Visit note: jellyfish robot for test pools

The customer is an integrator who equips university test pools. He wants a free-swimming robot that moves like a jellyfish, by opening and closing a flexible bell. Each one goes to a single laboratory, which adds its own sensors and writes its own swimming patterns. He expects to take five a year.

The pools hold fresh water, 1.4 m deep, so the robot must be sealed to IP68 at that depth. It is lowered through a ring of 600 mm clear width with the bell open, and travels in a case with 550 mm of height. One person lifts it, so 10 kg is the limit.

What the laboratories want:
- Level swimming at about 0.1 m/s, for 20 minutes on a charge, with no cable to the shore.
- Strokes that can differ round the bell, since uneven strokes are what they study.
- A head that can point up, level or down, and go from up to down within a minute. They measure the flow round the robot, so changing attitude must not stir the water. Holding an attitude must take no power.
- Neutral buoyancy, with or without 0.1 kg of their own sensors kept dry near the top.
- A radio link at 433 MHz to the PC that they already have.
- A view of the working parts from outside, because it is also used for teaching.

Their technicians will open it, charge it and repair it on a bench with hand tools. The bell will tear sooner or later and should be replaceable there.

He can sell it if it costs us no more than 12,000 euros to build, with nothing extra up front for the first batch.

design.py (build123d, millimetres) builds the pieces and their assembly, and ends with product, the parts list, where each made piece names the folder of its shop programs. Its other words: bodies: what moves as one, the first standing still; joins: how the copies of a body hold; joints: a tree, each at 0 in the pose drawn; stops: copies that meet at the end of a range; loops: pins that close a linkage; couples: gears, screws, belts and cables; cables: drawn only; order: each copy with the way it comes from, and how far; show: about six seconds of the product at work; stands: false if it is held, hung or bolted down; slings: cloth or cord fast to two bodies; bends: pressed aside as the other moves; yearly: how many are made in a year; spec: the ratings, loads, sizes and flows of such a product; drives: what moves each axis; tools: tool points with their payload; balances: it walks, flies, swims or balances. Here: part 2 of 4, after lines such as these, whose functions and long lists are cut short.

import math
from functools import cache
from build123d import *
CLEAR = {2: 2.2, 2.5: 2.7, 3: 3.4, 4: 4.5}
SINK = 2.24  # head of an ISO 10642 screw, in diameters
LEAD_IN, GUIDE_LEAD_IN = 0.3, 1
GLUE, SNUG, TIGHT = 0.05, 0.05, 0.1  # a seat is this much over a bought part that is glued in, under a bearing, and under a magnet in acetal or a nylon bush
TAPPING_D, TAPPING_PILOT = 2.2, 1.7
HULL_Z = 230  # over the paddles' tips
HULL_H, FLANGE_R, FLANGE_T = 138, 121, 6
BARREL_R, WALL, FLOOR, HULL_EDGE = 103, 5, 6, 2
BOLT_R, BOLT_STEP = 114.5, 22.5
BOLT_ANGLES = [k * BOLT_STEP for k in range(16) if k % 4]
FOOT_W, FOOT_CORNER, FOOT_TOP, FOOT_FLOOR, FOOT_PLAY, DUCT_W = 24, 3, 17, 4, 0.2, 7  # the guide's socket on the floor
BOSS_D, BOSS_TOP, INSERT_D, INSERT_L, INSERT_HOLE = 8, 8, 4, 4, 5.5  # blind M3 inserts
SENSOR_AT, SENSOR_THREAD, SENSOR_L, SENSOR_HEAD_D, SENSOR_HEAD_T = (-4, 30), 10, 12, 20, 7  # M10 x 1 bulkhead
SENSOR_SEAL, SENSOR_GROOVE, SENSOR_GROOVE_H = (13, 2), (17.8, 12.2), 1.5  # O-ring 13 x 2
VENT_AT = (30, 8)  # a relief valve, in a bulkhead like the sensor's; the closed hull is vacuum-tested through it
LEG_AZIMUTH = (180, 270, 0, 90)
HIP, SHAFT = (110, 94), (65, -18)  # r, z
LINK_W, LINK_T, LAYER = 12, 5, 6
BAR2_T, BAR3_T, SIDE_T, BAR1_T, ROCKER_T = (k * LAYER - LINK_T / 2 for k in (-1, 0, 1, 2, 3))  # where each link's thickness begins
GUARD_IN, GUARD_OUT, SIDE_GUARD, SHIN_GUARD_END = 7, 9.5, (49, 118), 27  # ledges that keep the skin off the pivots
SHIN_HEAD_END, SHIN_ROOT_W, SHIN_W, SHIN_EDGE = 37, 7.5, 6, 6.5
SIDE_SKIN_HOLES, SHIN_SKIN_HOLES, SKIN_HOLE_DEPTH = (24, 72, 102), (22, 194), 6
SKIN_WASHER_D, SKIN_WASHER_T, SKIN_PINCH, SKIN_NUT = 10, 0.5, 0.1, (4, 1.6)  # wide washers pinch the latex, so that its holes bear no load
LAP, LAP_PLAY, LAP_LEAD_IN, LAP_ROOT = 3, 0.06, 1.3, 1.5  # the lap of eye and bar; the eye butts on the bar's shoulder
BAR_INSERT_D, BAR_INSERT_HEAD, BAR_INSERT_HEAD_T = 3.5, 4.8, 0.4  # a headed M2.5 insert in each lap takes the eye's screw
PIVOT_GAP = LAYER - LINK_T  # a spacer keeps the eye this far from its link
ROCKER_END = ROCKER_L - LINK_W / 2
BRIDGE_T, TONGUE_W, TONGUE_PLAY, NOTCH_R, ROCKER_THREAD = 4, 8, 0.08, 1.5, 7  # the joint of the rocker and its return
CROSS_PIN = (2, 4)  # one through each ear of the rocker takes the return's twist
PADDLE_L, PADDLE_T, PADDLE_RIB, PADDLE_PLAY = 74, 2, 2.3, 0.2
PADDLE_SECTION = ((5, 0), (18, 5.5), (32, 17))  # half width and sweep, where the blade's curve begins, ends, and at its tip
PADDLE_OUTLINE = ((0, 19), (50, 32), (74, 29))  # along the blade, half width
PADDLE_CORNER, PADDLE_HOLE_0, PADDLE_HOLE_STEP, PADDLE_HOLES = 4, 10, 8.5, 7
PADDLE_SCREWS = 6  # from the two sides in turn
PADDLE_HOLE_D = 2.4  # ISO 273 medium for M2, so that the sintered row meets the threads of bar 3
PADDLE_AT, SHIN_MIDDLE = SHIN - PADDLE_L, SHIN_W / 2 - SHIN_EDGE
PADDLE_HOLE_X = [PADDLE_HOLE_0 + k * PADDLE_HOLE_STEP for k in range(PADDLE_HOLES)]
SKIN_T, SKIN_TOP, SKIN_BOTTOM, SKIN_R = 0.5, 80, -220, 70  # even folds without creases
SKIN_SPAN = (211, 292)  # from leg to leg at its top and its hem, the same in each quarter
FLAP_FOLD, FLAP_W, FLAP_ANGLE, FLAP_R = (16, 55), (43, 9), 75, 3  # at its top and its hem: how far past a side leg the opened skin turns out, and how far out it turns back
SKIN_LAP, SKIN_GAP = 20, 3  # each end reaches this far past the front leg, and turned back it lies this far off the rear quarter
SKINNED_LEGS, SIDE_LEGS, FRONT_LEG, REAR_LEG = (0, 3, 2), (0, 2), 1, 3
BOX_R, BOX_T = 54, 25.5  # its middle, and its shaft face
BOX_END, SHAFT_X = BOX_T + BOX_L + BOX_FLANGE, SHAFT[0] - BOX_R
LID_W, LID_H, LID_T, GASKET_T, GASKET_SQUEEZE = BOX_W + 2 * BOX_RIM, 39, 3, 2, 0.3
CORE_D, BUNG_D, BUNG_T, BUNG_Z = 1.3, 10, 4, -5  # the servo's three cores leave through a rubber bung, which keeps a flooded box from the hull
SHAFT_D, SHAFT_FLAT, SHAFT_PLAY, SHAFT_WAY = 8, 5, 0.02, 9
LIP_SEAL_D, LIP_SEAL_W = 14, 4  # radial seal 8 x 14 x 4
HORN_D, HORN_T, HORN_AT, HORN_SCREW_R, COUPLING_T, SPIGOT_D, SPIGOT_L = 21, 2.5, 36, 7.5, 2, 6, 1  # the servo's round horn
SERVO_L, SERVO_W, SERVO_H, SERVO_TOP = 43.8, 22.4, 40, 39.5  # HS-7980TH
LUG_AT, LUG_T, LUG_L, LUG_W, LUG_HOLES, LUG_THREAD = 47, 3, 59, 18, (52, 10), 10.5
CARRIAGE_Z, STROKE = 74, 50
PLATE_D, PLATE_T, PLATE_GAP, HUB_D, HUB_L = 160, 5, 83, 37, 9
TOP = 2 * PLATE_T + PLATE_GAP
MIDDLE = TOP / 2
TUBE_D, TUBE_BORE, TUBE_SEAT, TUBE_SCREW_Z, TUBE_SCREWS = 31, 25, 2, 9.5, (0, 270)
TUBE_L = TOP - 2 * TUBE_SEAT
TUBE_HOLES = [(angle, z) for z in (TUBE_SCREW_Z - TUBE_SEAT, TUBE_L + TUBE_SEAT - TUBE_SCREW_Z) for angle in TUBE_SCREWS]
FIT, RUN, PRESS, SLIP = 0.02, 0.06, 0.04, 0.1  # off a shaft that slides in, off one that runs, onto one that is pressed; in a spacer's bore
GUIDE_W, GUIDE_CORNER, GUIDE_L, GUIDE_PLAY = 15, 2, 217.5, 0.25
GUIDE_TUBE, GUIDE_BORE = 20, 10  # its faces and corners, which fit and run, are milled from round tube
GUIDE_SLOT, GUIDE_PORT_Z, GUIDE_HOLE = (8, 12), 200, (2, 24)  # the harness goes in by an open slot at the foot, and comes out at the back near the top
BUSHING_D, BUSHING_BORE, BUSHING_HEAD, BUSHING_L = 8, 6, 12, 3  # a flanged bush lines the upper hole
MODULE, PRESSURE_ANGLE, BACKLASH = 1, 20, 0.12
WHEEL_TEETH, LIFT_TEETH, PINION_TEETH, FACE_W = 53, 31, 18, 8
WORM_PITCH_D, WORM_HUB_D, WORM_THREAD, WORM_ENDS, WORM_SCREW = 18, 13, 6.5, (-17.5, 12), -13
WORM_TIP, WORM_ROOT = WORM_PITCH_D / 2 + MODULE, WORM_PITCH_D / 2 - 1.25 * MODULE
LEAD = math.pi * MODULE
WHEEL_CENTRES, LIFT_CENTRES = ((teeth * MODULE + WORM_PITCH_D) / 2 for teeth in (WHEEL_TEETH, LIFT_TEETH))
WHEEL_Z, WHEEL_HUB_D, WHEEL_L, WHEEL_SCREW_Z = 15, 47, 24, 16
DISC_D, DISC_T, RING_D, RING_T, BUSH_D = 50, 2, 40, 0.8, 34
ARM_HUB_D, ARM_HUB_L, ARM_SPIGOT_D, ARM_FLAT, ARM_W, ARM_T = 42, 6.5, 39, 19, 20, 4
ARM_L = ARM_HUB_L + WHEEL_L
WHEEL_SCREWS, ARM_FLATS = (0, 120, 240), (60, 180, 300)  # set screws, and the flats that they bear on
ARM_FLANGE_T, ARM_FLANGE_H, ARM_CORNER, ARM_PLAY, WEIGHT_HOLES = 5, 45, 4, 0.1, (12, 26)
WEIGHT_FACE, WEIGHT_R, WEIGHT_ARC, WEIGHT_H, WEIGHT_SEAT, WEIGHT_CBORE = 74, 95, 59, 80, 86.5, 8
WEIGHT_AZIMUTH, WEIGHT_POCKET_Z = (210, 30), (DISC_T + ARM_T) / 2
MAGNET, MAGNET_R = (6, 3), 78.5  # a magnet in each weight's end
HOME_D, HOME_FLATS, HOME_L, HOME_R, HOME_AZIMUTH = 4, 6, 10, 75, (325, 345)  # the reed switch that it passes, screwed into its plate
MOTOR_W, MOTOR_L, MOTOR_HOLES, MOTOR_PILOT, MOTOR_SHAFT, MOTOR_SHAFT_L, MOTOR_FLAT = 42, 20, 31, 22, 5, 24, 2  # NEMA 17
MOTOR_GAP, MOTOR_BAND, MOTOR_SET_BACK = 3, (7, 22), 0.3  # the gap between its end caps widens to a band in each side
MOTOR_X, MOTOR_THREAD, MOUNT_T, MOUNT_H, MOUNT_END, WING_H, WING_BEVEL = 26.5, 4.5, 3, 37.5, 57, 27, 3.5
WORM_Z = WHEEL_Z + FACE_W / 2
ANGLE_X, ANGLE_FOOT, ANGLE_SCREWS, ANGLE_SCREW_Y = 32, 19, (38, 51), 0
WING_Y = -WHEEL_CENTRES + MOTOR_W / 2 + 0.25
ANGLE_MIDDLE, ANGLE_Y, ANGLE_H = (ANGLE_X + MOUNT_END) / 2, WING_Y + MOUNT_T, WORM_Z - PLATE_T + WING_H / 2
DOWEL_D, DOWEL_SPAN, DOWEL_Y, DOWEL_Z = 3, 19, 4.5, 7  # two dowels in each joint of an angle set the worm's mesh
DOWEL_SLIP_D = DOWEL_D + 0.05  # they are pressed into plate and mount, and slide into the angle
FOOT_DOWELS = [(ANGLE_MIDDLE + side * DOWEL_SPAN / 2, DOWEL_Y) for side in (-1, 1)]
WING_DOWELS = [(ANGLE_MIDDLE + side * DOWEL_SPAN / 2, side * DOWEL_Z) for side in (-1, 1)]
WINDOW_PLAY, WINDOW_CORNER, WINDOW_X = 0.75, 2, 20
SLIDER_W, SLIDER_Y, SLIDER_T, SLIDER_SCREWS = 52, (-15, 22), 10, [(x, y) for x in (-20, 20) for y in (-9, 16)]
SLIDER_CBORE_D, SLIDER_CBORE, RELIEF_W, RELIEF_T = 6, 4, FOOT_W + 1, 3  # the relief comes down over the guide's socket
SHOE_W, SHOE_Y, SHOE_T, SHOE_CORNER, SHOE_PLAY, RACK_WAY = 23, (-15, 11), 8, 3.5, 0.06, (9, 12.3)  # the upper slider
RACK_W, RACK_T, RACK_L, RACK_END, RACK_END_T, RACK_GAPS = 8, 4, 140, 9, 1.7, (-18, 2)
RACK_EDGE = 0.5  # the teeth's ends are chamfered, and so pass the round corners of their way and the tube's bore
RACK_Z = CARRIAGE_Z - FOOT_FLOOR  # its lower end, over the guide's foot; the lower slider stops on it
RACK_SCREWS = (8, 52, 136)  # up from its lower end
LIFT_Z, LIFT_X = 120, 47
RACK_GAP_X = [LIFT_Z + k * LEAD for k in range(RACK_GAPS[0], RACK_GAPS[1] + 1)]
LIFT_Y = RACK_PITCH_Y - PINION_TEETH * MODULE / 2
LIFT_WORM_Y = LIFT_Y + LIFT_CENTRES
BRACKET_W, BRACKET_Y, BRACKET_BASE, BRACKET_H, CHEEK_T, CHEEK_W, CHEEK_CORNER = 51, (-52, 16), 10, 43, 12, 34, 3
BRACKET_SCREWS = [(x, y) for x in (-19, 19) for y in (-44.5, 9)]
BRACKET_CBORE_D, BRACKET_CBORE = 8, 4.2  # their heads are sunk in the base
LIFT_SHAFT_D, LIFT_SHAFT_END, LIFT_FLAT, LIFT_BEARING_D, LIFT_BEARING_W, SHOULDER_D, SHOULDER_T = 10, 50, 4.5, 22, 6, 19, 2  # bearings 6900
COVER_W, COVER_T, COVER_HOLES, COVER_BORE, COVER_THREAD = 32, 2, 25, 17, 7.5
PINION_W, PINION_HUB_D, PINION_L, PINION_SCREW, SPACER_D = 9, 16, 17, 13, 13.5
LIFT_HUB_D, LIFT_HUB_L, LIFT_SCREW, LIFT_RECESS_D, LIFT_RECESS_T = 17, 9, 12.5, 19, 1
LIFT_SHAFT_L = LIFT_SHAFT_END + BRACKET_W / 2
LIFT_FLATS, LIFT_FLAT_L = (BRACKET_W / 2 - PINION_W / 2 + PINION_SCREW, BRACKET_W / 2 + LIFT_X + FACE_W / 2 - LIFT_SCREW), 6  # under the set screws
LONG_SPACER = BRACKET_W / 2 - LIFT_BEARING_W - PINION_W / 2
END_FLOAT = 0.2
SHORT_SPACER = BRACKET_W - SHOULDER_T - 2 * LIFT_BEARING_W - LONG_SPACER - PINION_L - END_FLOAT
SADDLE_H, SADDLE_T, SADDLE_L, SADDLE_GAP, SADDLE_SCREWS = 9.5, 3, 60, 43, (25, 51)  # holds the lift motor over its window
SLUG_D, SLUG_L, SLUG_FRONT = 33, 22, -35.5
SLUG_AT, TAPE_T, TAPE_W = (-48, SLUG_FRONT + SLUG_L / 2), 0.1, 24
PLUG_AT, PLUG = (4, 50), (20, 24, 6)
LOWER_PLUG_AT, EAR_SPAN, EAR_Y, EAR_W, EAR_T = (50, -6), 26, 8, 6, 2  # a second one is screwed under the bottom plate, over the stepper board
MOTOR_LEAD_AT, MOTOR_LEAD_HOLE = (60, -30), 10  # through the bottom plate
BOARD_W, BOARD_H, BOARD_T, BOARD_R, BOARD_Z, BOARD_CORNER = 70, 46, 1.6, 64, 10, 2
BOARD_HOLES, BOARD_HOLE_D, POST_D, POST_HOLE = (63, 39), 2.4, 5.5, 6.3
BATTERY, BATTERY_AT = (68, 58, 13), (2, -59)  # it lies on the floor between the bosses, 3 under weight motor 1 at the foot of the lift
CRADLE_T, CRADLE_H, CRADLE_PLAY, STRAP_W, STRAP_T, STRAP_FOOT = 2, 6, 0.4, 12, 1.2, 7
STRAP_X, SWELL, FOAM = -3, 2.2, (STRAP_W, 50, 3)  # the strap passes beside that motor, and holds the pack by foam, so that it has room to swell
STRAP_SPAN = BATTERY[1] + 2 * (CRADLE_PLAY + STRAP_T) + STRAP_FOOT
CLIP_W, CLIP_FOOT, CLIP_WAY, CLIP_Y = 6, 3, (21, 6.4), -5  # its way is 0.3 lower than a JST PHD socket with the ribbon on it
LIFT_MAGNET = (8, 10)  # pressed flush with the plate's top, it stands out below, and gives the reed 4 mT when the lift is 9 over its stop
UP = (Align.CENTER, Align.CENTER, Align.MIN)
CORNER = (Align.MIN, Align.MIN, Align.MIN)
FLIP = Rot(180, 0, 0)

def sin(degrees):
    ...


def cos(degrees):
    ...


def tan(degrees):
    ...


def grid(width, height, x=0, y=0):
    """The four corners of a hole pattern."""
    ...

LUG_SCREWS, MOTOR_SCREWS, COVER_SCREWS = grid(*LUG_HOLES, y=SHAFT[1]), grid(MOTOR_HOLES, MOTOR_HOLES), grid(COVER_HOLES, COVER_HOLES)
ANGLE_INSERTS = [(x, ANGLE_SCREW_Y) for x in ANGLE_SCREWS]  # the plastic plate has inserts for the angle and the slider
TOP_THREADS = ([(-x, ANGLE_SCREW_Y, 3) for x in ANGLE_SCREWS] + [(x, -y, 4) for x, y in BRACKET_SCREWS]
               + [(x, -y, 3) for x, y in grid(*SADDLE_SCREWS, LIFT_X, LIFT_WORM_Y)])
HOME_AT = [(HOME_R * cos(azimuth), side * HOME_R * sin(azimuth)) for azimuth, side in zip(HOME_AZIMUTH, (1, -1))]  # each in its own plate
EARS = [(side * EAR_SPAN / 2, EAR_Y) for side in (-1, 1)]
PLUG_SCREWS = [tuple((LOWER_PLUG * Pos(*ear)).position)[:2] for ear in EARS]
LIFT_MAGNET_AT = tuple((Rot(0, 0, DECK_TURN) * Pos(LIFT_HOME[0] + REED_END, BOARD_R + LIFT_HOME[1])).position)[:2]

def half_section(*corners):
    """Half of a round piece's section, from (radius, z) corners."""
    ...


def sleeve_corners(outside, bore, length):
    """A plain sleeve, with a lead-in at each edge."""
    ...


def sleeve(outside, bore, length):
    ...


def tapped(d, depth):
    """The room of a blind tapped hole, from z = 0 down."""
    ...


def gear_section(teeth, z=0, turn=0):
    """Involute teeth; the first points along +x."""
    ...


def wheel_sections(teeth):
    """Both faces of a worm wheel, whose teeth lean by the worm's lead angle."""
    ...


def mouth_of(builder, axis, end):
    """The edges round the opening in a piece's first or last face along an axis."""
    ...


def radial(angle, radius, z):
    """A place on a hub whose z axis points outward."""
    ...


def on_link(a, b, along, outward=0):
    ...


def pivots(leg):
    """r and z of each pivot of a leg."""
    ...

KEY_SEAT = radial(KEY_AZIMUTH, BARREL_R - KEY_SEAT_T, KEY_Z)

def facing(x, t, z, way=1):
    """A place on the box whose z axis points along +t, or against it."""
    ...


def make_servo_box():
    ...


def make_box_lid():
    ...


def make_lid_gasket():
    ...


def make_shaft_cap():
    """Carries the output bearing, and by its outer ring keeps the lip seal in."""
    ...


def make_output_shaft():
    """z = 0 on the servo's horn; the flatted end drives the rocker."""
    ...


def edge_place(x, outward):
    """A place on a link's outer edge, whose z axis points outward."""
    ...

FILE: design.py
def make_paddle():
    """A swept blade behind bar 3, which lies between its two ribs. y = 0 on the bar's inner edge."""
    start, bend, tip = ((sweep, half) for half, sweep in PADDLE_SECTION)
    mirrored = lambda p: (p[0], -p[1])
    shift = lambda p: (p[0] + PADDLE_T, p[1])
    with BuildPart() as paddle:
        with BuildSketch(Plane.YZ):
            with BuildLine():
                for move in (lambda p: p, shift):
                    Line(move(start), move(mirrored(start)))
                    for side in (lambda p: p, mirrored):
                        TangentArc(move(side(start)), move(side(bend)), tangent=side((0, 1)))
                        Line(move(side(bend)), move(side(tip)))
                Line(tip, shift(tip))
                Line(mirrored(tip), shift(mirrored(tip)))
            make_face()
        extrude(amount=PADDLE_L)
        with BuildSketch(Plane.XZ) as outline:
            Polygon(*[(x, -half) for x, half in PADDLE_OUTLINE], *reversed(PADDLE_OUTLINE), align=None)
            fillet(outline.vertices(), PADDLE_CORNER)
        extrude(amount=2 * tip[0], both=True, mode=Mode.INTERSECT)
        with Locations([(0, 0.5, side * (LINK_T + PADDLE_PLAY + PADDLE_RIB) / 2) for side in (-1, 1)]):
            Box(PADDLE_L, SHIN_W + 0.2, PADDLE_RIB, align=(Align.MIN, Align.MAX, Align.CENTER))
        with Locations([(x, -SHIN_W / 2) for x in PADDLE_HOLE_X]):
            Hole(PADDLE_HOLE_D / 2, LINK_W / 2)
    return paddle.part


# ================================================================ skin
def skin_line(leg):
    """The skin lies on bar 3 at its two screws: its radius at z = 0, and how that grows with z."""
    p = pivots(leg)
    a, b = (on_link(p["knee"], p["shin"], x, edge) for x, edge in zip(SHIN_SKIN_HOLES, (GUARD_OUT, SHIN_EDGE)))
    slope = (a[0] - b[0]) / (a[1] - b[1])
    return a[0] - slope * a[1], slope


def tapering(top, hem):
    """A size that changes evenly from the skin's top to its hem: its value at z = 0, and how that grows with z."""
    growth = (top - hem) / (SKIN_TOP - SKIN_BOTTOM)
    return top - growth * SKIN_TOP, growth


def skin_folds(z, depth):
    """The skin's folds at height z, before they are rounded, from left to right; depth: into the sheet, from inside."""
    left, rear, right = (skin_line(leg) for leg in SKINNED_LEGS)
    span, fold, width = (tapering(*size) for size in (SKIN_SPAN, FLAP_FOLD, FLAP_W))
    # the panel between two legs bellies out as far as the span has to spare
    between = lambda a, b: tuple((length / tan(45 / 2) - u - v) / 2 for length, u, v in zip(span, a, b))
    flap = lambda line: tuple(r * cos(FLAP_ANGLE) - ahead * sin(FLAP_ANGLE) for r, ahead in zip(line, fold))
    # turned back, the sheet lies inside out: it passes behind the side leg's screws, and then along the rear quarter
    back = lambda line: tuple(-r - out * sin(FLAP_ANGLE) for r, out in zip(line, width))
    end = lambda line: tuple(-r - gap for r, gap in zip(between(line, rear), (2 * SKIN_T + SKIN_GAP, 0)))
    panels = [(-45, end(left)), (0, back(left)), (180 - FLAP_ANGLE, flap(left)), (180, left), (135, between(left, rear)), (90, rear),
              (45, between(rear, right)), (0, right), (FLAP_ANGLE, flap(right)), (180, back(right)), (225, end(right))]
    panels = [(angle, r + slope * z + depth * math.hypot(1, slope)) for angle, (r, slope) in panels]
    return [((p * sin(b) - q * sin(a)) / sin(b - a), (q * cos(a) - p * cos(b)) / sin(b - a)) for (a, p), (b, q) in zip(panels, panels[1:])]


def skin_corners(z, depth=0):
    """The skin's plan at height z: its folds, and two ends that take what is left of a quarter and its lap."""
    folds, middle = skin_folds(z, depth), skin_folds(z, SKIN_T / 2)
    span, growth = tapering(*SKIN_SPAN)
    ends = []
    for side, (x, y), turns in ((-1, folds[0], middle[2::-1]), (1, folds[-1], middle[-3:])):
        rest = span + growth * z + SKIN_LAP - abs(turns[0][1]) - sum(map(math.dist, turns, turns[1:]))
        ends.append((x - side * rest * cos(45), y + rest * sin(45)))
    return [ends[0], *folds, ends[1]]


def skin_radii(depth=0):
    turned = [r + SKIN_T - depth for r in (SKIN_R, FLAP_R, FLAP_R)]
    return (*turned, *[SKIN_R + depth] * 4, *reversed(turned))


def skin_screws(leg):
    """Where the skin's screws bear on it: r, t, z and the lean of the link that takes each. Two hold it to bar 3, a third to the side link."""
    p, (r0, slope) = pivots(leg), skin_line(leg)
    spots = []
    for a, b, x, t in [(p["knee"], p["shin"], x, 0) for x in SHIN_SKIN_HOLES] + [(p["hip"], p["side"], SIDE_SKIN_HOLES[0], LAYER)]:
        (r, z), (r1, z1) = on_link(a, b, x), on_link(a, b, x, 1)
        out = (r0 + SKIN_T * math.hypot(1, slope) + slope * z - r) / (r1 - r - slope * (z1 - z))
        spots.append((r + out * (r1 - r), t, z + out * (z1 - z), math.degrees(math.atan2(z1 - z, r1 - r))))
    return spots


def skin_screw_places(leg):
    return [Rot(0, 0, LEG_AZIMUTH[leg]) * Pos(r, t, z) * Rot(0, 90 - lean, 0) for r, t, z, lean in skin_screws(leg)]


def skin_stand_off(leg):
    """How far the skin's outside stands from the side link's edge, at its top screw."""
    r, _, z, _ = skin_screws(leg)[-1]
    return math.dist((r, z), on_link(HIP, pivots(leg)["side"], SIDE_SKIN_HOLES[0], LINK_W / 2))


def skin_lap_holes(side):
    """The holes for the front leg's screws, in the skin's left end (-1) or its right one (1)."""
    (top, before), (hem, _) = ([Vector(x, y, z) for x, y in skin_corners(z, SKIN_T / 2)[::-side][:2]] for z in (SKIN_TOP, SKIN_BOTTOM))
    inward, down, slant = (before - top).normalized(), (hem - top).normalized(), math.hypot(1, skin_line(FRONT_LEG)[1])
    return [Plane(top + inward * (SKIN_LAP + side * t) + down * (SKIN_TOP - z) * slant, z_dir=inward.cross(down)).location for _, t, z, _ in skin_screws(FRONT_LEG)]


def make_skin():
    """The whole latex skirt, opened at the front leg: it hangs on the other three, and the folds of its front quarters stand out as flaps."""
    with BuildPart() as skin:
        for z in (SKIN_BOTTOM, SKIN_TOP):
            with BuildSketch(Plane.XY.offset(z)):
                with BuildLine():
                    inside, outside = skin_corners(z), skin_corners(z, SKIN_T)
                    FilletPolyline(*inside, radius=skin_radii())
                    Line(inside[-1], outside[-1])
                    FilletPolyline(*outside, radius=skin_radii(SKIN_T))
                    Line(outside[0], inside[0])
                make_face()
        draped = loft(ruled=True, mode=Mode.PRIVATE)
        # between its folds the sheet lies flat
        add(Solid(Shell([Face(face.outer_wire()) if face.is_planar else face for face in draped.faces()])))
        with Locations([place for leg in SKINNED_LEGS for place in skin_screw_places(leg)] + skin_lap_holes(-1) + skin_lap_holes(1)):
            Hole(CLEAR[2] / 2, 4 * SKIN_T)
    return skin.part


# ================================================================ guide and carriage
GUIDE_PORT = radial(90, GUIDE_W / 2, GUIDE_PORT_Z)


def make_guide():
    with BuildPart() as guide:
        with BuildSketch():
            RectangleRounded(GUIDE_W, GUIDE_W, GUIDE_CORNER)
            Circle(GUIDE_BORE / 2, mode=Mode.SUBTRACT)
        extrude(amount=GUIDE_L)
        with BuildSketch(Plane.YZ):
            SlotOverall(2 * GUIDE_SLOT[1], GUIDE_SLOT[0], rotation=90)
        extrude(amount=GUIDE_W, mode=Mode.SUBTRACT)
        with Locations(GUIDE_PORT):
            Hole(BUSHING_D / 2, GUIDE_W / 2)
        with Locations(facing(0, -GUIDE_W / 2, GUIDE_HOLE[1], -1)):
            Hole(GUIDE_HOLE[0] / 2, GUIDE_W / 2)
        with Locations([facing(0, -GUIDE_W / 2, RACK_Z + x, -1) for x in RACK_SCREWS]):
            Hole(3 / 2, GUIDE_W / 2)
    return guide.part


def make_rack():
    """x runs up the guide from the rack's lower end."""
    pitch_z = RACK_T - MODULE
    half = lambda z: (LEAD + BACKLASH) / 4 + (z - pitch_z) * tan(PRESSURE_ANGLE)
    root = pitch_z - 1.25 * MODULE
    with BuildPart() as rack:
        Box(RACK_L, RACK_W, RACK_T, align=(Align.MIN, Align.CENTER, Align.MIN))
        chamfer(rack.edges().filter_by(Axis.X).group_by(Axis.Z)[-1], RACK_EDGE)
        with BuildSketch(Plane.XZ):
            with Locations([(x, 0) for x in RACK_GAP_X]):
                Polygon((-half(root), root), (half(root), root), (half(RACK_T), RACK_T), (-half(RACK_T), RACK_T), align=None)
        extrude(amount=RACK_W, both=True, mode=Mode.SUBTRACT)
        with Locations((RACK_L, 0, RACK_END_T)):
            Box(2 * RACK_END, RACK_W, RACK_T, align=UP, mode=Mode.SUBTRACT)
        with Locations([(x, 0, RACK_T) for x in RACK_SCREWS[:-1]]):
            CounterSinkHole(CLEAR[3] / 2, SINK * 3 / 2, RACK_T, 90)
        with Locations((RACK_SCREWS[-1], 0, RACK_T)):
            Hole(CLEAR[3] / 2, RACK_T)
    return rack.part


def plate_corners():
    """A carriage plate with its hub, which takes the tube's end."""
    top = PLATE_T + HUB_L
    return [(TUBE_BORE / 2, 0), (PLATE_D / 2 - LEAD_IN, 0), (PLATE_D / 2, LEAD_IN), (PLATE_D / 2, PLATE_T - LEAD_IN), (PLATE_D / 2 - LEAD_IN, PLATE_T), (HUB_D / 2, PLATE_T),
            (HUB_D / 2, top), (TUBE_D / 2 + LEAD_IN, top), (TUBE_D / 2, top - LEAD_IN), (TUBE_D / 2, TUBE_SEAT), (TUBE_BORE / 2, TUBE_SEAT)]


def plate(window_side, holes, more_windows=(), magnets=()):
    """window_side: 1 where the weight motor sinks into the plate at +x, -1 at -x. holes: x, y and diameter."""
    window_end = MOTOR_X + MOTOR_L + WINDOW_PLAY
    with BuildPart() as part:
        revolve(half_section(*plate_corners()), Axis.Z)
        with BuildSketch():
            with Locations((window_side * (WINDOW_X + window_end) / 2, -WHEEL_CENTRES)):
                RectangleRounded(window_end - WINDOW_X, MOTOR_W + 2 * WINDOW_PLAY, WINDOW_CORNER)
            for spot in more_windows:
                with Locations(spot):
                    RectangleRounded(MOTOR_W + 2 * WINDOW_PLAY, MOTOR_W + 2 * WINDOW_PLAY, WINDOW_CORNER)
            for x, y, d in holes + [(window_side * x, y, DOWEL_D) for x, y in FOOT_DOWELS]:
                with Locations((x, y)):
                    Circle(d / 2)
        extrude(amount=PLATE_T, mode=Mode.SUBTRACT)
        with Locations([radial(angle * window_side, HUB_D / 2, TUBE_SCREW_Z) for angle in TUBE_SCREWS]):
            Hole(CLEAR[3] / 2, (HUB_D - TUBE_BORE) / 2)
        for x, y in magnets:
            with Locations((x, y, PLATE_T)):
                CounterSinkHole((LIFT_MAGNET[0] - TIGHT) / 2, (LIFT_MAGNET[0] - TIGHT) / 2 + LEAD_IN, PLATE_T, 90)
    return part.part


def make_bottom_plate():
    holes = [(x, y, INSERT_D) for x, y in ANGLE_INSERTS + SLIDER_SCREWS] + [(x, y, TAPPING_PILOT) for x, y in PLUG_SCREWS]
    return plate(1, holes + [(*MOTOR_LEAD_AT, MOTOR_LEAD_HOLE), (*HOME_AT[0], HOME_D)], magnets=[LIFT_MAGNET_AT])


def make_top_plate():
    return plate(-1, TOP_THREADS + [(*HOME_AT[1], HOME_D)], [(LIFT_X, -LIFT_WORM_Y)])


def make_central_tube():
    with BuildPart() as tube:
        revolve(half_section(*sleeve_corners(TUBE_D - RUN, TUBE_BORE, TUBE_L)), Axis.Z)
        with Locations([radial(angle, TUBE_D / 2, z) for angle, z in TUBE_HOLES]):
            Hole(3 / 2, TUBE_D - TUBE_BORE)
    return tube.part


def make_lower_slider():
    with BuildPart() as slider:
        with BuildSketch():
            with Locations((0, sum(SLIDER_Y) / 2)):
                RectangleRounded(SLIDER_W, SLIDER_Y[1] - SLIDER_Y[0], 1)
            RectangleRounded(GUIDE_W + GUIDE_PLAY, GUIDE_W + GUIDE_PLAY, GUIDE_CORNER, mode=Mode.SUBTRACT)
        extrude(amount=SLIDER_T)
        chamfer(mouth_of(slider, Axis.Z, -1), GUIDE_LEAD_IN)
        with BuildSketch():
            RectangleRounded(RELIEF_W, RELIEF_W, FOOT_CORNER)
        extrude(amount=RELIEF_T, mode=Mode.SUBTRACT)
        with Locations([Pos(x, y) * FLIP for x, y in SLIDER_SCREWS]):
            CounterBoreHole(CLEAR[3] / 2, SLIDER_CBORE_D / 2, SLIDER_CBORE, SLIDER_T)
    return slider.part


def guide_way(play):
    """The opening for the guide and its rack."""
    with BuildSketch() as way:
        RectangleRounded(GUIDE_W + play, GUIDE_W + play, GUIDE_CORNER)
        with Locations((0, -RACK_WAY[1] / 2)):
            RectangleRounded(RACK_WAY[0], RACK_WAY[1], GUIDE_CORNER)
    return way.sketch


def make_upper_slider():
    with BuildPart() as slider:
        with BuildSketch():
            with Locations((0, sum(SHOE_Y) / 2)):
                RectangleRounded(SHOE_W - SHOE_PLAY, SHOE_Y[1] - SHOE_Y[0] - SHOE_PLAY, SHOE_CORNER)
        extrude(amount=SHOE_T)
        extrude(guide_way(GUIDE_PLAY), SHOE_T, mode=Mode.SUBTRACT)
        chamfer(mouth_of(slider, Axis.Z, -1), LEAD_IN)
    return slider.part

def make_arm():
    """Hub, rocking bar and the flange that is let into a weight. z = 0 on the parting disc."""
    flange_z = ARM_T / 2
    with BuildPart() as arm:
        with BuildSketch() as outline:
            Circle(ARM_HUB_D / 2)
            Rectangle(WEIGHT_FACE, ARM_W, align=(Align.MIN, Align.CENTER))
            fillet(outline.vertices().filter_by(lambda v: 0 < v.X < ARM_HUB_D / 2 and abs(v.Y) > 1), 8)
        extrude(amount=ARM_T)
        Cylinder(ARM_HUB_D / 2, ARM_HUB_L, align=UP)
        with BuildSketch(Plane.XY.offset(ARM_HUB_L)):
            Circle((ARM_SPIGOT_D - 2 * FIT) / 2)
            with PolarLocations(ARM_FLAT, len(ARM_FLATS), ARM_FLATS[0]):
                Rectangle(ARM_T, ARM_W, align=(Align.MIN, Align.CENTER), mode=Mode.SUBTRACT)
        extrude(amount=WHEEL_L)
        with Locations((0, 0, ARM_L)):
            CounterSinkHole(BUSH_D / 2, BUSH_D / 2 + LEAD_IN, ARM_L, 90)
        with BuildSketch(Plane.YZ.offset(WEIGHT_FACE)):
            with Locations((0, flange_z)):
                RectangleRounded(ARM_W, ARM_FLANGE_H, ARM_CORNER)
            with Locations(grid(*WEIGHT_HOLES, y=flange_z)):
                Circle(4 / 2, mode=Mode.SUBTRACT)
        extrude(amount=ARM_FLANGE_T)
    return arm.part


def make_weight():
    """One kilogram, with radial ends, so that the two can stand 60 degrees apart. z = 0 at half its height."""
    with BuildPart() as weight:
        with BuildSketch():
            Circle(WEIGHT_R)
            Polygon(*[(x, side * x * tan(WEIGHT_ARC / 2)) for x, side in ((WEIGHT_FACE, 1), (WEIGHT_FACE, -1), (WEIGHT_R + 1, -1), (WEIGHT_R + 1, 1))], align=None, mode=Mode.INTERSECT)
        extrude(amount=WEIGHT_H / 2, both=True)
        with BuildSketch(Plane.YZ.offset(WEIGHT_FACE)):
            with Locations((0, WEIGHT_POCKET_Z)):
                RectangleRounded(ARM_W + ARM_PLAY, ARM_FLANGE_H + ARM_PLAY, ARM_CORNER - 0.5)
        extrude(amount=ARM_FLANGE_T, mode=Mode.SUBTRACT)
        chamfer(mouth_of(weight, Axis.X, 0), LEAD_IN)
        with Locations([Pos(WEIGHT_R, y, z) * Rot(0, 90, 0) for y, z in grid(*WEIGHT_HOLES, y=WEIGHT_POCKET_Z)]):
            CounterBoreHole(CLEAR[4] / 2, WEIGHT_CBORE / 2, WEIGHT_R - WEIGHT_SEAT, WEIGHT_R - WEIGHT_FACE)
        with Locations((MAGNET_R, 0, WEIGHT_H / 2)):
            Hole((MAGNET[0] + GLUE) / 2, MAGNET[1])
    return weight.part


def make_arm_bush():
    return sleeve(BUSH_D + PRESS, TUBE_D, ARM_L)


def make_parting_disc():
    return sleeve(DISC_D, TUBE_D + SLIP, DISC_T)


def make_retaining_ring():
    return ring(RING_D, TUBE_D + SLIP, RING_T)


def make_arm_wheel():
    with BuildPart() as wheel:
        loft(wheel_sections(WHEEL_TEETH), ruled=True)
        with Locations((0, 0, FACE_W)):
            Cylinder(WHEEL_HUB_D / 2, WHEEL_L - FACE_W, align=UP)
        with Locations((0, 0, WHEEL_L)):
            CounterSinkHole(ARM_SPIGOT_D / 2, ARM_SPIGOT_D / 2 + LEAD_IN, WHEEL_L, 90)
        with Locations([radial(angle, WHEEL_HUB_D / 2, WHEEL_SCREW_Z) for angle in WHEEL_SCREWS]):
            Hole(4 / 2, (WHEEL_HUB_D - ARM_SPIGOT_D) / 2 + 1)
    return wheel.part


def worm_gap(r):
    """Half the width of the worm's groove at a radius."""
    return (LEAD + BACKLASH) / 4 + (r - WORM_PITCH_D / 2) * tan(PRESSURE_ANGLE)


def make_worm():
    """One start, right hand. z = 0 where it meets the wheel; the motor is at -z."""
    hub, (low, high), bore = WORM_HUB_D / 2, WORM_ENDS, MOTOR_SHAFT / 2
    over = WORM_TIP + 0.2
    with BuildPart() as worm:
        revolve(half_section((bore + LEAD_IN, low), (hub, low), (hub, -WORM_THREAD), (WORM_TIP, -WORM_THREAD), (WORM_TIP, WORM_THREAD), (hub, WORM_THREAD),
                             (hub, high - LEAD_IN), (hub - LEAD_IN, high), (bore, high), (bore, low + LEAD_IN)), Axis.Z)
        with BuildPart(mode=Mode.PRIVATE) as turn:
            sweep(half_section((WORM_ROOT, -worm_gap(WORM_ROOT)), (over, -worm_gap(over)), (over, worm_gap(over)), (WORM_ROOT, worm_gap(WORM_ROOT))),
                  Wire([Edge.make_helix(LEAD, LEAD, WORM_PITCH_D / 2)]), is_frenet=True)
        for k in range(-3, 3):
            with Locations((0, 0, k * LEAD)):
                add(turn.part, mode=Mode.SUBTRACT)
        with Locations(radial(180, hub, WORM_SCREW)):
            Hole(3 / 2, hub - bore + 1)
    return worm.part


def make_motor_mount():
    """An L: one leg carries a weight motor's face, the other is screwed to the angle. z = 0 on the motor's axis."""
    back = MOTOR_X - MOUNT_T
    with BuildPart() as mount:
        with Locations((back, -WHEEL_CENTRES - MOTOR_W / 2, -MOUNT_H / 2)):
            Box(MOUNT_T, ANGLE_Y - WING_BEVEL + WHEEL_CENTRES + MOTOR_W / 2, MOUNT_H, align=CORNER)
        # the wing, bevelled to clear the wheel
        with BuildSketch():
            Polygon((back, ANGLE_Y - WING_BEVEL), (MOTOR_X, ANGLE_Y - WING_BEVEL), (MOTOR_X, WING_Y), (MOUNT_END, WING_Y), (MOUNT_END, ANGLE_Y), (back + WING_BEVEL, ANGLE_Y), align=None)
        extrude(amount=WING_H / 2, both=True)
        with BuildSketch(Plane.YZ.offset(MOTOR_X)):
            with Locations((-WHEEL_CENTRES, 0)):
                Circle(MOTOR_PILOT / 2 + 0.05)
                with Locations(MOTOR_SCREWS):
                    Circle(CLEAR[3] / 2)
        extrude(amount=-MOUNT_T, mode=Mode.SUBTRACT)
        with Locations([facing(x, ANGLE_Y, 0) for x in ANGLE_SCREWS]):
            Hole(3 / 2, MOUNT_T)
        with Locations([facing(x, ANGLE_Y, z) for x, z in WING_DOWELS]):
            Hole(DOWEL_D / 2, MOUNT_T)
    return mount.part


ANGLE_DOWELS = ([Pos(x - ANGLE_MIDDLE, y, MOUNT_T) for x, y in FOOT_DOWELS]
                + [facing(x - ANGLE_MIDDLE, ANGLE_Y + MOUNT_T, WORM_Z - PLATE_T + z) for x, z in WING_DOWELS])


def make_motor_angle():
    """x = 0 in its middle, z = 0 on the plate."""
    with BuildPart() as angle:
        with BuildSketch(Plane.YZ):
            with Locations((ANGLE_Y, 0)):
                Rectangle(ANGLE_FOOT, MOUNT_T, align=Align.MIN)
                Rectangle(MOUNT_T, ANGLE_H, align=Align.MIN)
        extrude(amount=(MOUNT_END - ANGLE_X) / 2, both=True)
        with Locations([(x - ANGLE_MIDDLE, ANGLE_SCREW_Y, MOUNT_T) for x in ANGLE_SCREWS]):
            Hole(CLEAR[3] / 2, MOUNT_T)
        with Locations([facing(x - ANGLE_MIDDLE, ANGLE_Y + MOUNT_T, WORM_Z - PLATE_T) for x in ANGLE_SCREWS]):
            Hole(CLEAR[3] / 2, MOUNT_T)
        with Locations(ANGLE_DOWELS):
            Hole(DOWEL_SLIP_D / 2, MOUNT_T)
    return angle.part


def make_motor_saddle():
    with BuildPart() as saddle:
        Box(MOTOR_W, SADDLE_L, SADDLE_H, align=UP)
        Box(MOTOR_W, SADDLE_GAP, SADDLE_H - SADDLE_T, align=UP, mode=Mode.SUBTRACT)
        with Locations((0, 0, SADDLE_H)):
            Hole(MOTOR_PILOT / 2 + 0.05, SADDLE_H)
            with Locations(MOTOR_SCREWS):
                Hole(CLEAR[3] / 2, SADDLE_H)
            with Locations(grid(*SADDLE_SCREWS)):
                CounterSinkHole(CLEAR[3] / 2, SINK * 3 / 2, SADDLE_H, 90)
    return saddle.part


def make_lift_bracket():
    """Two cheeks for the lift shaft's bearings, on a base that holds the upper slider."""
    axis = Pos(-BRACKET_W / 2, LIFT_Y, LIFT_Z - TOP) * Rot(0, -90, 0)
    with BuildPart() as bracket:
        with BuildSketch(Plane.YZ) as cheek:
            with Locations((LIFT_Y, 0)):
                Rectangle(CHEEK_W, BRACKET_H, align=(Align.CENTER, Align.MIN))
            fillet(cheek.vertices().group_by(Axis.Y)[-1], CHEEK_CORNER)
        extrude(amount=BRACKET_W / 2, both=True)
        Box(BRACKET_W - 2 * CHEEK_T, 4 * CHEEK_W, BRACKET_H, align=UP, mode=Mode.SUBTRACT)
        with Locations((0, sum(BRACKET_Y) / 2)):
            Box(BRACKET_W, BRACKET_Y[1] - BRACKET_Y[0], BRACKET_BASE, align=UP)
        with BuildSketch():
            with Locations((0, sum(SHOE_Y) / 2)):
                RectangleRounded(SHOE_W, SHOE_Y[1] - SHOE_Y[0], SHOE_CORNER)
        extrude(amount=SHOE_T + END_FLOAT, mode=Mode.SUBTRACT)
        extrude(guide_way(1.5), BRACKET_BASE, mode=Mode.SUBTRACT)
        with Locations([(x, y, BRACKET_BASE) for x, y in BRACKET_SCREWS]):
            CounterBoreHole(CLEAR[4] / 2, BRACKET_CBORE_D / 2, BRACKET_CBORE, BRACKET_BASE)
        with Locations(axis):
            CounterBoreHole(SHOULDER_D / 2, LIFT_BEARING_D / 2, BRACKET_W - SHOULDER_T, BRACKET_W)
            CounterSinkHole(SHOULDER_D / 2, LIFT_BEARING_D / 2 + LEAD_IN, 1, 90)
            with Locations(COVER_SCREWS):
                add(tapped(3, COVER_THREAD), mode=Mode.SUBTRACT)
    return bracket.part


def make_bearing_cover():
    with BuildPart() as cover:
        with BuildSketch():
            RectangleRounded(COVER_W, COVER_W, CHEEK_CORNER)
            Circle(COVER_BORE / 2, mode=Mode.SUBTRACT)
            with Locations(COVER_SCREWS):
                Circle(CLEAR[3] / 2, mode=Mode.SUBTRACT)
        extrude(amount=COVER_T)
    return cover.part


def make_lift_shaft():
    r = (LIFT_SHAFT_D - FIT / 2) / 2
    with BuildPart() as shaft:
        revolve(half_section((0, 0), (r - LEAD_IN, 0), (r, LEAD_IN), (r, LIFT_SHAFT_L - LEAD_IN), (r - LEAD_IN, LIFT_SHAFT_L), (0, LIFT_SHAFT_L)), Axis.Z)
        with Locations([(0, LIFT_FLAT, z) for z in LIFT_FLATS]):
            Box(LIFT_SHAFT_D, r, LIFT_FLAT_L, align=(Align.CENTER, Align.MIN, Align.CENTER), mode=Mode.SUBTRACT)
    return shaft.part


def make_pinion():
    with BuildPart() as pinion:
        extrude(gear_section(PINION_TEETH), PINION_W, dir=(0, 0, 1))
        with Locations((0, 0, PINION_W)):
            Cylinder(PINION_HUB_D / 2, PINION_L - PINION_W, align=UP)
        with Locations((0, 0, PINION_L)):
            CounterSinkHole(LIFT_SHAFT_D / 2, LIFT_SHAFT_D / 2 + LEAD_IN, PINION_L, 90)
        with Locations(radial(90, PINION_HUB_D / 2, PINION_SCREW)):
            Hole(3 / 2, (PINION_HUB_D - LIFT_SHAFT_D) / 2 + 1)
    return pinion.part


def make_lift_wheel():
    with BuildPart() as wheel:
        loft(wheel_sections(LIFT_TEETH), ruled=True)
        with Locations((0, 0, FACE_W)):
            Cylinder(LIFT_HUB_D / 2, LIFT_HUB_L, align=UP)
        with Locations((0, 0, FACE_W + LIFT_HUB_L)):
            CounterSinkHole(LIFT_SHAFT_D / 2, LIFT_SHAFT_D / 2 + LEAD_IN, FACE_W + LIFT_HUB_L, 90)
        Cylinder(LIFT_RECESS_D / 2, LIFT_RECESS_T, align=UP, mode=Mode.SUBTRACT)
        with Locations(radial(-90, LIFT_HUB_D / 2, LIFT_SCREW)):
            Hole(3 / 2, (LIFT_HUB_D - LIFT_SHAFT_D) / 2 + 1)
    return wheel.part


def make_long_spacer():
    return sleeve(SPACER_D, LIFT_SHAFT_D + SLIP, LONG_SPACER)


def make_short_spacer():
    return sleeve(SPACER_D, LIFT_SHAFT_D + SLIP, SHORT_SPACER)


def make_trim_slug():
    """Offsets the lift motor; its length trims the robot to neutral buoyancy."""
    r = SLUG_D / 2
    with BuildPart() as slug:
        revolve(half_section((0, 0), (r - LEAD_IN, 0), (r, LEAD_IN), (r, SLUG_L - LEAD_IN), (r - LEAD_IN, SLUG_L), (0, SLUG_L)), Axis.Z)
    return slug.part


# ================================================================ electronics
@cache
def bare_board():
    with BuildPart() as board:
        with BuildSketch():
            RectangleRounded(BOARD_W, BOARD_H, BOARD_CORNER)
            with Locations(grid(*BOARD_HOLES)):
                Circle(BOARD_HOLE_D / 2, mode=Mode.SUBTRACT)
        extrude(amount=BOARD_T)
    return board.part


def make_controller_board():
    return bare_board()


def make_pull_up_board():
    return bare_board()


def make_stepper_board():
    return bare_board()


def make_battery_strap():
    """z = 0 on its two posts."""
    inside, height = BATTERY[1] + 2 * CRADLE_PLAY, FLOOR + BATTERY[2] + SWELL - BOARD_Z
    with BuildPart() as strap:
        with BuildSketch(Plane.YZ):
            Rectangle(inside + 2 * STRAP_T, height + STRAP_T, align=(Align.CENTER, Align.MIN))
            Rectangle(STRAP_SPAN + STRAP_FOOT - 1, BOARD_T, align=(Align.CENTER, Align.MIN))
            Rectangle(inside, height, align=(Align.CENTER, Align.MIN), mode=Mode.SUBTRACT)
        extrude(amount=STRAP_W / 2, both=True)
        with GridLocations(0, STRAP_SPAN, 1, 2):
            Hole(BOARD_HOLE_D / 2, BOARD_T)
    return strap.part


def make_ribbon_clip():
    """Its bridge springs, and grips the mechanism's ribbon on the back of its socket. z = 0 on the stepper board, under two of whose screws it stands."""
    width, height = CLIP_WAY
    with BuildPart() as clip:
        with BuildSketch():
            SlotCenterToCenter(BOARD_HOLES[1], CLIP_W, rotation=90)
        extrude(amount=CLIP_FOOT)
        with Locations((0, CLIP_Y)):
            Box(CLIP_W, width + 2 * STRAP_T, height + STRAP_T, align=UP)
            Box(CLIP_W, width, height, align=UP, mode=Mode.SUBTRACT)
        fillet(clip.edges().filter_by(Axis.Y).filter_by_position(Axis.Z, height - 0.1, height + 0.1), STRAP_T / 2)
        with GridLocations(0, BOARD_HOLES[1], 1, 2):
            Hole(BOARD_HOLE_D / 2, CLIP_FOOT)
    return clip.part


# ================================================================ bought parts
@cache
def screw(kind, d, length):
    """cap: ISO 4762; pan: ISO 7045; sunk: ISO 10642; set: ISO 4026; tapping: pan head for plastics."""
    r, tip = d / 2, 0.12 * d
    shank = [(0, -length), (r - tip, -length), (r, tip - length)]
    with BuildPart() as part:
        if kind == "cap":
            head, top = {2: 3.8, 2.5: 4.5, 3: 5.5, 4: 7}[d] / 2, d
            revolve(half_section(*shank, (r, 0), (head, 0), (head, 0.9 * top), (head - 0.1 * top, top), (0, top)), Axis.Z)
        elif kind == "sunk":
            head, top = SINK * r, 0
            revolve(half_section(*shank, (r, r - head), (head, 0), (0, 0)), Axis.Z)
        elif kind == "set":
            top = 0
            revolve(half_section(*shank, (r, 0), (0, 0)), Axis.Z)
        else:
            head, top = {2: (2, 1.6), 2.2: (2.1, 1.8), 2.5: (2.5, 2.1), 3: (2.8, 2.4)}[d]
            revolve(half_section(*shank, (r, 0), (head, 0), (head, 0.45 * top), (0.58 * head, top), (0, top)), Axis.Z)
        with BuildSketch(Plane.XY.offset(top)):
            if kind in ("pan", "tapping"):
                Rectangle(0.9 * d, 0.2 * d)
                Rectangle(0.2 * d, 0.9 * d)
            else:
                RegularPolygon({"cap": 0.4, "sunk": 0.32, "set": 0.25}[kind] * d, 6, major_radius=False)
        extrude(amount=-0.45 * d, mode=Mode.SUBTRACT)
    return part.part


@cache
def slotted_screw(kind, d, length):
    """cheese: ISO 1207; sunk: ISO 2009."""
    r, tip = d / 2, 0.12 * d
    shank = [(0, -length), (r - tip, -length), (r, tip - length)]
    head, top, slot = {("cheese", 3): (2.75, 2, 0.8), ("sunk", 2.5): (2.35, 0, 0.6)}[kind, d]
    under = [(r, 0), (head, 0)] if kind == "cheese" else [(r, r - SINK * r), (head, head - SINK * r)]
    with BuildPart() as part:
        revolve(half_section(*shank, *under, (head, top), (0, top)), Axis.Z)
        with Locations((0, 0, top - slot)):
            Box(2 * head, slot, slot, align=UP, mode=Mode.SUBTRACT)
    return part.part


@cache
def ring(outside, bore, length, z=0):
    with BuildPart() as part:
        revolve(half_section((bore / 2, z), (outside / 2, z), (outside / 2, z + length), (bore / 2, z + length)), Axis.Z)
    return part.part


def make_bar_insert():
    """z = 0 under its head."""
    with BuildPart() as insert:
        revolve(half_section((2.5 / 2, -BAR_INSERT_HEAD_T), (BAR_INSERT_HEAD / 2, -BAR_INSERT_HEAD_T), (BAR_INSERT_HEAD / 2, 0), (BAR_INSERT_D / 2, 0), (BAR_INSERT_D / 2, LAP),
                             (2.5 / 2, LAP)), Axis.Z)
    return insert.part


def make_bushing():
    """z = 0 under its flange."""
    bore, body = BUSHING_BORE / 2, (BUSHING_D + TIGHT) / 2
    with BuildPart() as bushing:
        revolve(half_section((bore, 1), (BUSHING_HEAD / 2, 1), (BUSHING_HEAD / 2, 0), (body, 0), (body, LEAD_IN - BUSHING_L), (body - LEAD_IN, -BUSHING_L), (bore, -BUSHING_L)), Axis.Z)
    return bushing.part


@cache
def pin(d, length, edge=0.2):
    """A dowel, a disc magnet or a barrel switch, standing on z = 0."""
    r = d / 2
    with BuildPart() as part:
        revolve(half_section((0, 0), (r - edge, 0), (r, edge), (r, length - edge), (r - edge, length), (0, length)), Axis.Z)
    return part.part


@cache
def hex_nut(d, flats, height):
    with BuildPart() as nut:
        with BuildSketch():
            RegularPolygon(flats / 2, 6, major_radius=False)
            Circle(d / 2, mode=Mode.SUBTRACT)
        extrude(amount=height)
    return nut.part


def make_home_switch():
    """z = 0 at its tip; its hexagon draws up on the plate."""
    with BuildPart() as switch:
        Cylinder(HOME_D / 2, PLATE_T, align=UP)
        with BuildSketch(Plane.XY.offset(PLATE_T)):
            RegularPolygon(HOME_FLATS / 2, 6, major_radius=False)
        extrude(amount=HOME_L - PLATE_T)
    return switch.part


def make_lead_seal():
    """A round bung with a slot in which the three cores lie."""
    with BuildPart() as seal:
        with BuildSketch():
            Circle(BUNG_D / 2)
            SlotOverall(3 * CORE_D, CORE_D, mode=Mode.SUBTRACT)
        extrude(amount=BUNG_T)
    return seal.part


def o_ring(bore, cord):
    with BuildPart() as part:
        Torus((bore + cord) / 2, cord / 2)
    return part.part


def make_lip_seal():
    """Its open side faces the water, at +z."""
    lip, rim = SHAFT_D / 2 - 0.2, LIP_SEAL_D / 2 + 0.1
    with BuildPart() as seal:
        revolve(half_section((lip + 0.7, 0), (rim, 0), (rim, LIP_SEAL_W), (rim - 0.9, LIP_SEAL_W), (rim - 0.9, 1.2), (lip + 1.3, 1.2), (lip + 1.3, 3.4), (lip + 0.5, 3.4), (lip, 2.6)), Axis.Z)
    return seal.part


def make_servo():
    """z = 0 on the output end of its case, about the output's axis."""
    lug_z = SERVO_TOP - LUG_AT
    with BuildPart() as servo:
        with BuildSketch():
            with Locations((-SHAFT_X, 0)):
                RectangleRounded(SERVO_L, SERVO_W, 2.5)
        extrude(amount=-SERVO_H)
        with BuildSketch(Plane.XY.offset(lug_z)):
            with Locations((-SHAFT_X, 0)):
                RectangleRounded(LUG_L, LUG_W, 3)
            with Locations(grid(*LUG_HOLES, x=-SHAFT_X)):
                Circle(2.2, mode=Mode.SUBTRACT)
        extrude(amount=-LUG_T)
        Cylinder(6, 0.8, align=UP)
        Hole(SPIGOT_D / 2, 6)
    return servo.part


def make_servo_horn():
    """The servo's splined output with its round metal horn."""
    top = SERVO_TOP - HORN_AT
    with BuildPart() as horn:
        revolve(half_section((0, -5.9), (2.95, -5.9), (2.95, top - HORN_T), (HORN_D / 2, top - HORN_T), (HORN_D / 2, top), (SPIGOT_D / 2, top),
                             (SPIGOT_D / 2, top - SPIGOT_L - 0.2), (0, top - SPIGOT_L - 0.2)), Axis.Z)
        with Locations((0, HORN_SCREW_R, top), (0, -HORN_SCREW_R, top)):
            Hole(2.5 / 2, HORN_T)
    return horn.part


def make_stepper():
    """z = 0 on its face. The stack of laminations lies a little back between the end caps, which reach over its corners."""
    cap, stack = (MOTOR_L - MOTOR_GAP) / 2, MOTOR_W - 2 * MOTOR_SET_BACK
    with BuildPart() as motor:
        for z, length, width, corner in ((0, cap, MOTOR_W, 2), (-cap, MOTOR_GAP, stack, (stack - MOTOR_BAND[1]) / 2), (cap - MOTOR_L, cap, MOTOR_W, 2)):
            with BuildSketch(Plane.XY.offset(z)) as section:
                Rectangle(width, width)
                chamfer(section.vertices(), corner)
            extrude(amount=-length)
        with Locations([radial(angle, stack / 2, -MOTOR_L / 2) for angle in range(0, 360, 90)]):
            Box(*MOTOR_BAND, MOTOR_SET_BACK, align=UP, mode=Mode.SUBTRACT)
        Cylinder(MOTOR_PILOT / 2, 2, align=UP)
        Hole(MOTOR_SHAFT / 2 + 0.05, MOTOR_L)
        with Locations(MOTOR_SCREWS):
            Hole(3 / 2, MOTOR_THREAD)
        # the four screws that hold its end caps on: their shanks in the gap, and their heads
        with Locations([(x, y, -MOTOR_L / 2) for x, y in MOTOR_SCREWS]):
            Cylinder(3 / 2, MOTOR_GAP)
        with Locations([(x, y, -MOTOR_L) for x, y in MOTOR_SCREWS]):
            Cylinder(3, 2, align=UP, mode=Mode.SUBTRACT)
            Cylinder(2.5, 2, align=UP)
            for turn in (0, 90):
                Box(2.7, 0.6, 1.2, rotation=(0, 0, turn), align=UP, mode=Mode.SUBTRACT)
    return motor.part


def make_stepper_shaft():
    with BuildPart() as shaft:
        with Locations((0, 0, 1 - MOTOR_L)):
            Cylinder(MOTOR_SHAFT / 2 - 0.005, MOTOR_L - 1 + MOTOR_SHAFT_L, align=UP)
        with Locations((-MOTOR_FLAT, 0, 4)):
            Box(1, MOTOR_SHAFT, MOTOR_SHAFT_L, align=(Align.MAX, Align.CENTER, Align.MIN), mode=Mode.SUBTRACT)
    return shaft.part


def make_depth_sensor():
    """z = 0 under the floor; its O-ring lies in a groove of its head."""
    with BuildPart() as sensor:
        with BuildSketch():
            Circle(SENSOR_HEAD_D / 2)
        extrude(amount=-SENSOR_HEAD_T)
        Cylinder(SENSOR_THREAD / 2, SENSOR_L, align=UP)
        add(ring(*SENSOR_GROOVE, SENSOR_GROOVE_H, -SENSOR_GROOVE_H), mode=Mode.SUBTRACT)
        with Locations((0, 0, -SENSOR_HEAD_T)):
            Hole(1.5, 2)
    return sensor.part


def make_relief_valve():
    """z = 0 under the floor. Its cap lifts at 0.5 bar, and unscrews to let the pressure off before the head is opened."""
    with BuildPart() as valve:
        Cylinder(SENSOR_HEAD_D / 2, SENSOR_HEAD_T, align=(Align.CENTER, Align.CENTER, Align.MAX))
        Cylinder(SENSOR_THREAD / 2, SENSOR_L, align=UP)
        add(ring(*SENSOR_GROOVE, SENSOR_GROOVE_H, -SENSOR_GROOVE_H), mode=Mode.SUBTRACT)
        with BuildSketch(Plane.XY.offset(-SENSOR_HEAD_T)):
            RegularPolygon(6, 6, major_radius=False)
        extrude(amount=-4)
    return valve.part


def block(size, corner):
    with BuildPart() as part:
        with BuildSketch():
            RectangleRounded(size[0], size[1], corner)
        extrude(amount=size[2])
    return part.part


def make_lower_plug():
    with BuildPart() as plug:
        add(block(PLUG, 0.5))
        with BuildSketch():
            with Locations((0, EAR_Y)):
                SlotCenterToCenter(EAR_SPAN, EAR_W)
            with Locations(EARS):
                Circle(BOARD_HOLE_D / 2, mode=Mode.SUBTRACT)
        extrude(amount=EAR_T)
    return plug.part


def make_tape():
    """Runs from the top plate over the slug to the bracket's cheek. x = 0 at the slug, z = 0 on the plate."""
    r, lean = SLUG_D / 2, 8
    cheek, height = -BRACKET_W / 2 - COVER_T - SLUG_AT[0], BRACKET_H

    def path(gap):
        leave = (-(r + gap) * sin(3 * lean), r + (r + gap) * cos(3 * lean))
        return [(-r - 8, gap), (-r - gap, gap), (-r - gap, r)], leave, [leave, (cheek - gap / 4, height + gap), (cheek + CHEEK_T, height + gap)]

    with BuildPart() as tape:
        with BuildSketch(Plane.XZ):
            with BuildLine():
                for gap in (0, TAPE_T):
                    foot, leave, top = path(gap)
                    Polyline(*foot)
                    RadiusArc(foot[-1], leave, r + gap)
                    Polyline(*top)
                Line(path(0)[0][0], path(TAPE_T)[0][0])
                Line(path(0)[2][-1], path(TAPE_T)[2][-1])
            make_face()
        extrude(amount=TAPE_W / 2, both=True)
    return tape.part


# ================================================================ where everything stands
HULL = Pos(0, 0, HULL_Z)
LEGS = range(len(LEG_AZIMUTH))
LEG = [HULL * Rot(0, 0, azimuth) for azimuth in LEG_AZIMUTH]
BOX = [leg * Pos(BOX_R, 0) for leg in LEG]
HEAD = HULL * Pos(0, 0, HULL_H)
BOLT_AT = [HEAD * Rot(0, 0, angle) * Pos(BOLT_R, 0) * FLIP for angle in BOLT_ANGLES]


def across(leg, pivot, t, toward, side=1):
    """A place on a pivot's axis: x toward another pivot, z along +t or against it."""
    (r, z), (r1, z1) = pivots(leg)[pivot], pivots(leg)[toward]
    return LEG[leg] * Plane((r, t, z), x_dir=(r1 - r, 0, z1 - z), z_dir=(0, side, 0)).location


# Each pivot: the face of the link that carries its screw, the way the eye's bar runs, the side on which the eye lies, that link's body and the eye's
PIVOTS = {"hip": (SIDE_T, "side", -1, "side link", "hull"), "side": (SIDE_T + LINK_T, "inner", 1, "side link", "bar one"), "inner": (ROCKER_T, "side", -1, "rocker", "bar one"),
          "shin": (BAR3_T, "outer", -1, "bar three", "bar two"), "outer": (BAR3_T, "shin", -1, "rocker", "bar two"), "knee": (SIDE_T, "shin", -1, "side link", "bar three")}
EYE_PIVOTS = [name for name in PIVOTS if name != "hip"]
PIVOT_AT = {(leg, name): across(leg, name, *spec[:3]) for leg in LEGS for name, spec in PIVOTS.items()}
EYE_AT = [PIVOT_AT[leg, name] * Pos(0, 0, PIVOT_GAP) for leg in LEGS for name in EYE_PIVOTS]
ROCKER_AT = [across(leg, "shaft", ROCKER_T, "outer") for leg in LEGS]
SHIN_AT = [across(leg, "knee", BAR3_T, "shin") for leg in LEGS]
PADDLE_SEATS = [Pos(PADDLE_AT + PADDLE_HOLE_X[k], SHIN_MIDDLE, LINK_T / 2) * Rot(180 * (k + 1), 0, 0) * Pos(0, 0, (LINK_T + PADDLE_PLAY) / 2 + PADDLE_RIB) for k in range(PADDLE_SCREWS)]
CAP_AT = [box * facing(SHAFT_X, BOX_T, SHAFT[1], -1) for box in BOX]
SHAFT_AT = [across(leg, "shaft", HORN_AT, "outer", -1) for leg in LEGS]
LID_AT = BOX_END + GASKET_T - GASKET_SQUEEZE

CARRIAGE = HULL * Pos(0, 0, CARRIAGE_Z)
GUIDE = HULL * Pos(0, 0, FOOT_FLOOR)
RACK = GUIDE * Plane((0, -GUIDE_W / 2, RACK_Z), x_dir=(0, 0, 1), z_dir=(0, -1, 0)).location
BRACKET = CARRIAGE * Pos(0, 0, TOP)
LIFT_AXIS = CARRIAGE * Plane((-BRACKET_W / 2, LIFT_Y, LIFT_Z), x_dir=(0, 1, 0), z_dir=(1, 0, 0)).location
PINION_AT = LIFT_AXIS * Pos(0, 0, LIFT_BEARING_W + LONG_SPACER)
LIFT_WHEEL_AT = LIFT_AXIS * Pos(0, 0, BRACKET_W / 2 + LIFT_X + FACE_W / 2) * FLIP
LIFT_BEARING_AT = [LIFT_AXIS, LIFT_AXIS * Pos(0, 0, BRACKET_W - SHOULDER_T - LIFT_BEARING_W)]
SADDLE = BRACKET * Pos(LIFT_X, LIFT_WORM_Y)
DRIVE = [CARRIAGE * Pos(0, 0, WORM_Z), CARRIAGE * Pos(0, 0, TOP - WORM_Z) * Rot(0, 0, 180)]

WORM_AT = [drive * Plane((0, -WHEEL_CENTRES, 0), x_dir=(0, 1, 0), z_dir=(-1, 0, 0)).location for drive in DRIVE] + [SADDLE * Pos(0, 0, LIFT_Z - TOP) * Rot(0, 0, -90)]
MOTOR_AT = [worm * Pos(0, 0, -reach) for worm, reach in zip(WORM_AT, (MOTOR_X, MOTOR_X, LIFT_Z - TOP - SADDLE_H + SADDLE_T))]
ANGLE_AT = [CARRIAGE * Pos(ANGLE_MIDDLE, 0, PLATE_T), CARRIAGE * Pos(-ANGLE_MIDDLE, 0, TOP - PLATE_T) * FLIP]
WHEEL_AT = [CARRIAGE * Pos(0, 0, WHEEL_Z) * Rot(0, 0, 270), CARRIAGE * Pos(0, 0, TOP - WHEEL_Z) * Rot(0, 0, 90) * FLIP]
WEIGHT_AT = [CARRIAGE * Pos(0, 0, MIDDLE) * Rot(flip, 0, 0) * Rot(0, 0, -azimuth if flip else azimuth) for azimuth, flip in zip(WEIGHT_AZIMUTH, (180, 0))]
ARM_AT = [weight * Pos(0, 0, DISC_T / 2) for weight in WEIGHT_AT]
BULKHEADS = SENSOR, VENT = [HULL * Pos(*spot) for spot in (SENSOR_AT, VENT_AT)]
KEY = HULL * KEY_SEAT
HOMES = [CARRIAGE * Pos(*HOME_AT[0], PLATE_T) * FLIP, BRACKET * FLIP * Pos(*HOME_AT[1], PLATE_T) * FLIP]  # each switch's tip is flush with its plate
MAGNET_AT = [weight * Pos(MAGNET_R, 0, WEIGHT_H / 2) * FLIP for weight in WEIGHT_AT]
PIN_AT = [[at * Pos(ROCKER_END - BRIDGE_T / 2, 0, LINK_T / 2) * Rot(90 * side, 0, 0) * Pos(0, 0, LINK_W / 2 - CROSS_PIN[1]) for side in (1, -1)] for at in ROCKER_AT]
SKIN_AT = {leg: [HULL * at * Pos(0, 0, -SKIN_PINCH) for at in skin_screw_places(leg)] for leg in (*SKINNED_LEGS, FRONT_LEG)}
# While the skin is open, the front leg's screws are drawn up on their bare washers
SKIN_AT[FRONT_LEG][:2] = [SHIN_AT[FRONT_LEG] * edge_place(x, edge) for x, edge in zip(SHIN_SKIN_HOLES, (GUARD_OUT, SHIN_EDGE))]
# Each top screw pinches the skin between two washers by a nut, and a second nut locks it on the side link
SKIN_BACK = {leg: (2 * SKIN_PINCH - SKIN_T) * (leg in SKINNED_LEGS) - SKIN_WASHER_T for leg in SKIN_AT}
SKIN_NUT_AT = {leg: [SKIN_AT[leg][2] * Pos(0, 0, z) for z in (SKIN_BACK[leg] - SKIN_NUT[1], SKIN_PINCH - skin_stand_off(leg))] for leg in SKIN_AT}
TOP_SCREW_LEGS = (*SIDE_LEGS, FRONT_LEG)

if __name__ == "__main__":
    box, lid, gasket, cap, shaft, servo, horn, seal = (make_servo_box(), make_box_lid(), make_lid_gasket(), make_shaft_cap(), make_output_shaft(), make_servo(),
                                                       make_servo_horn(), make_lip_seal())
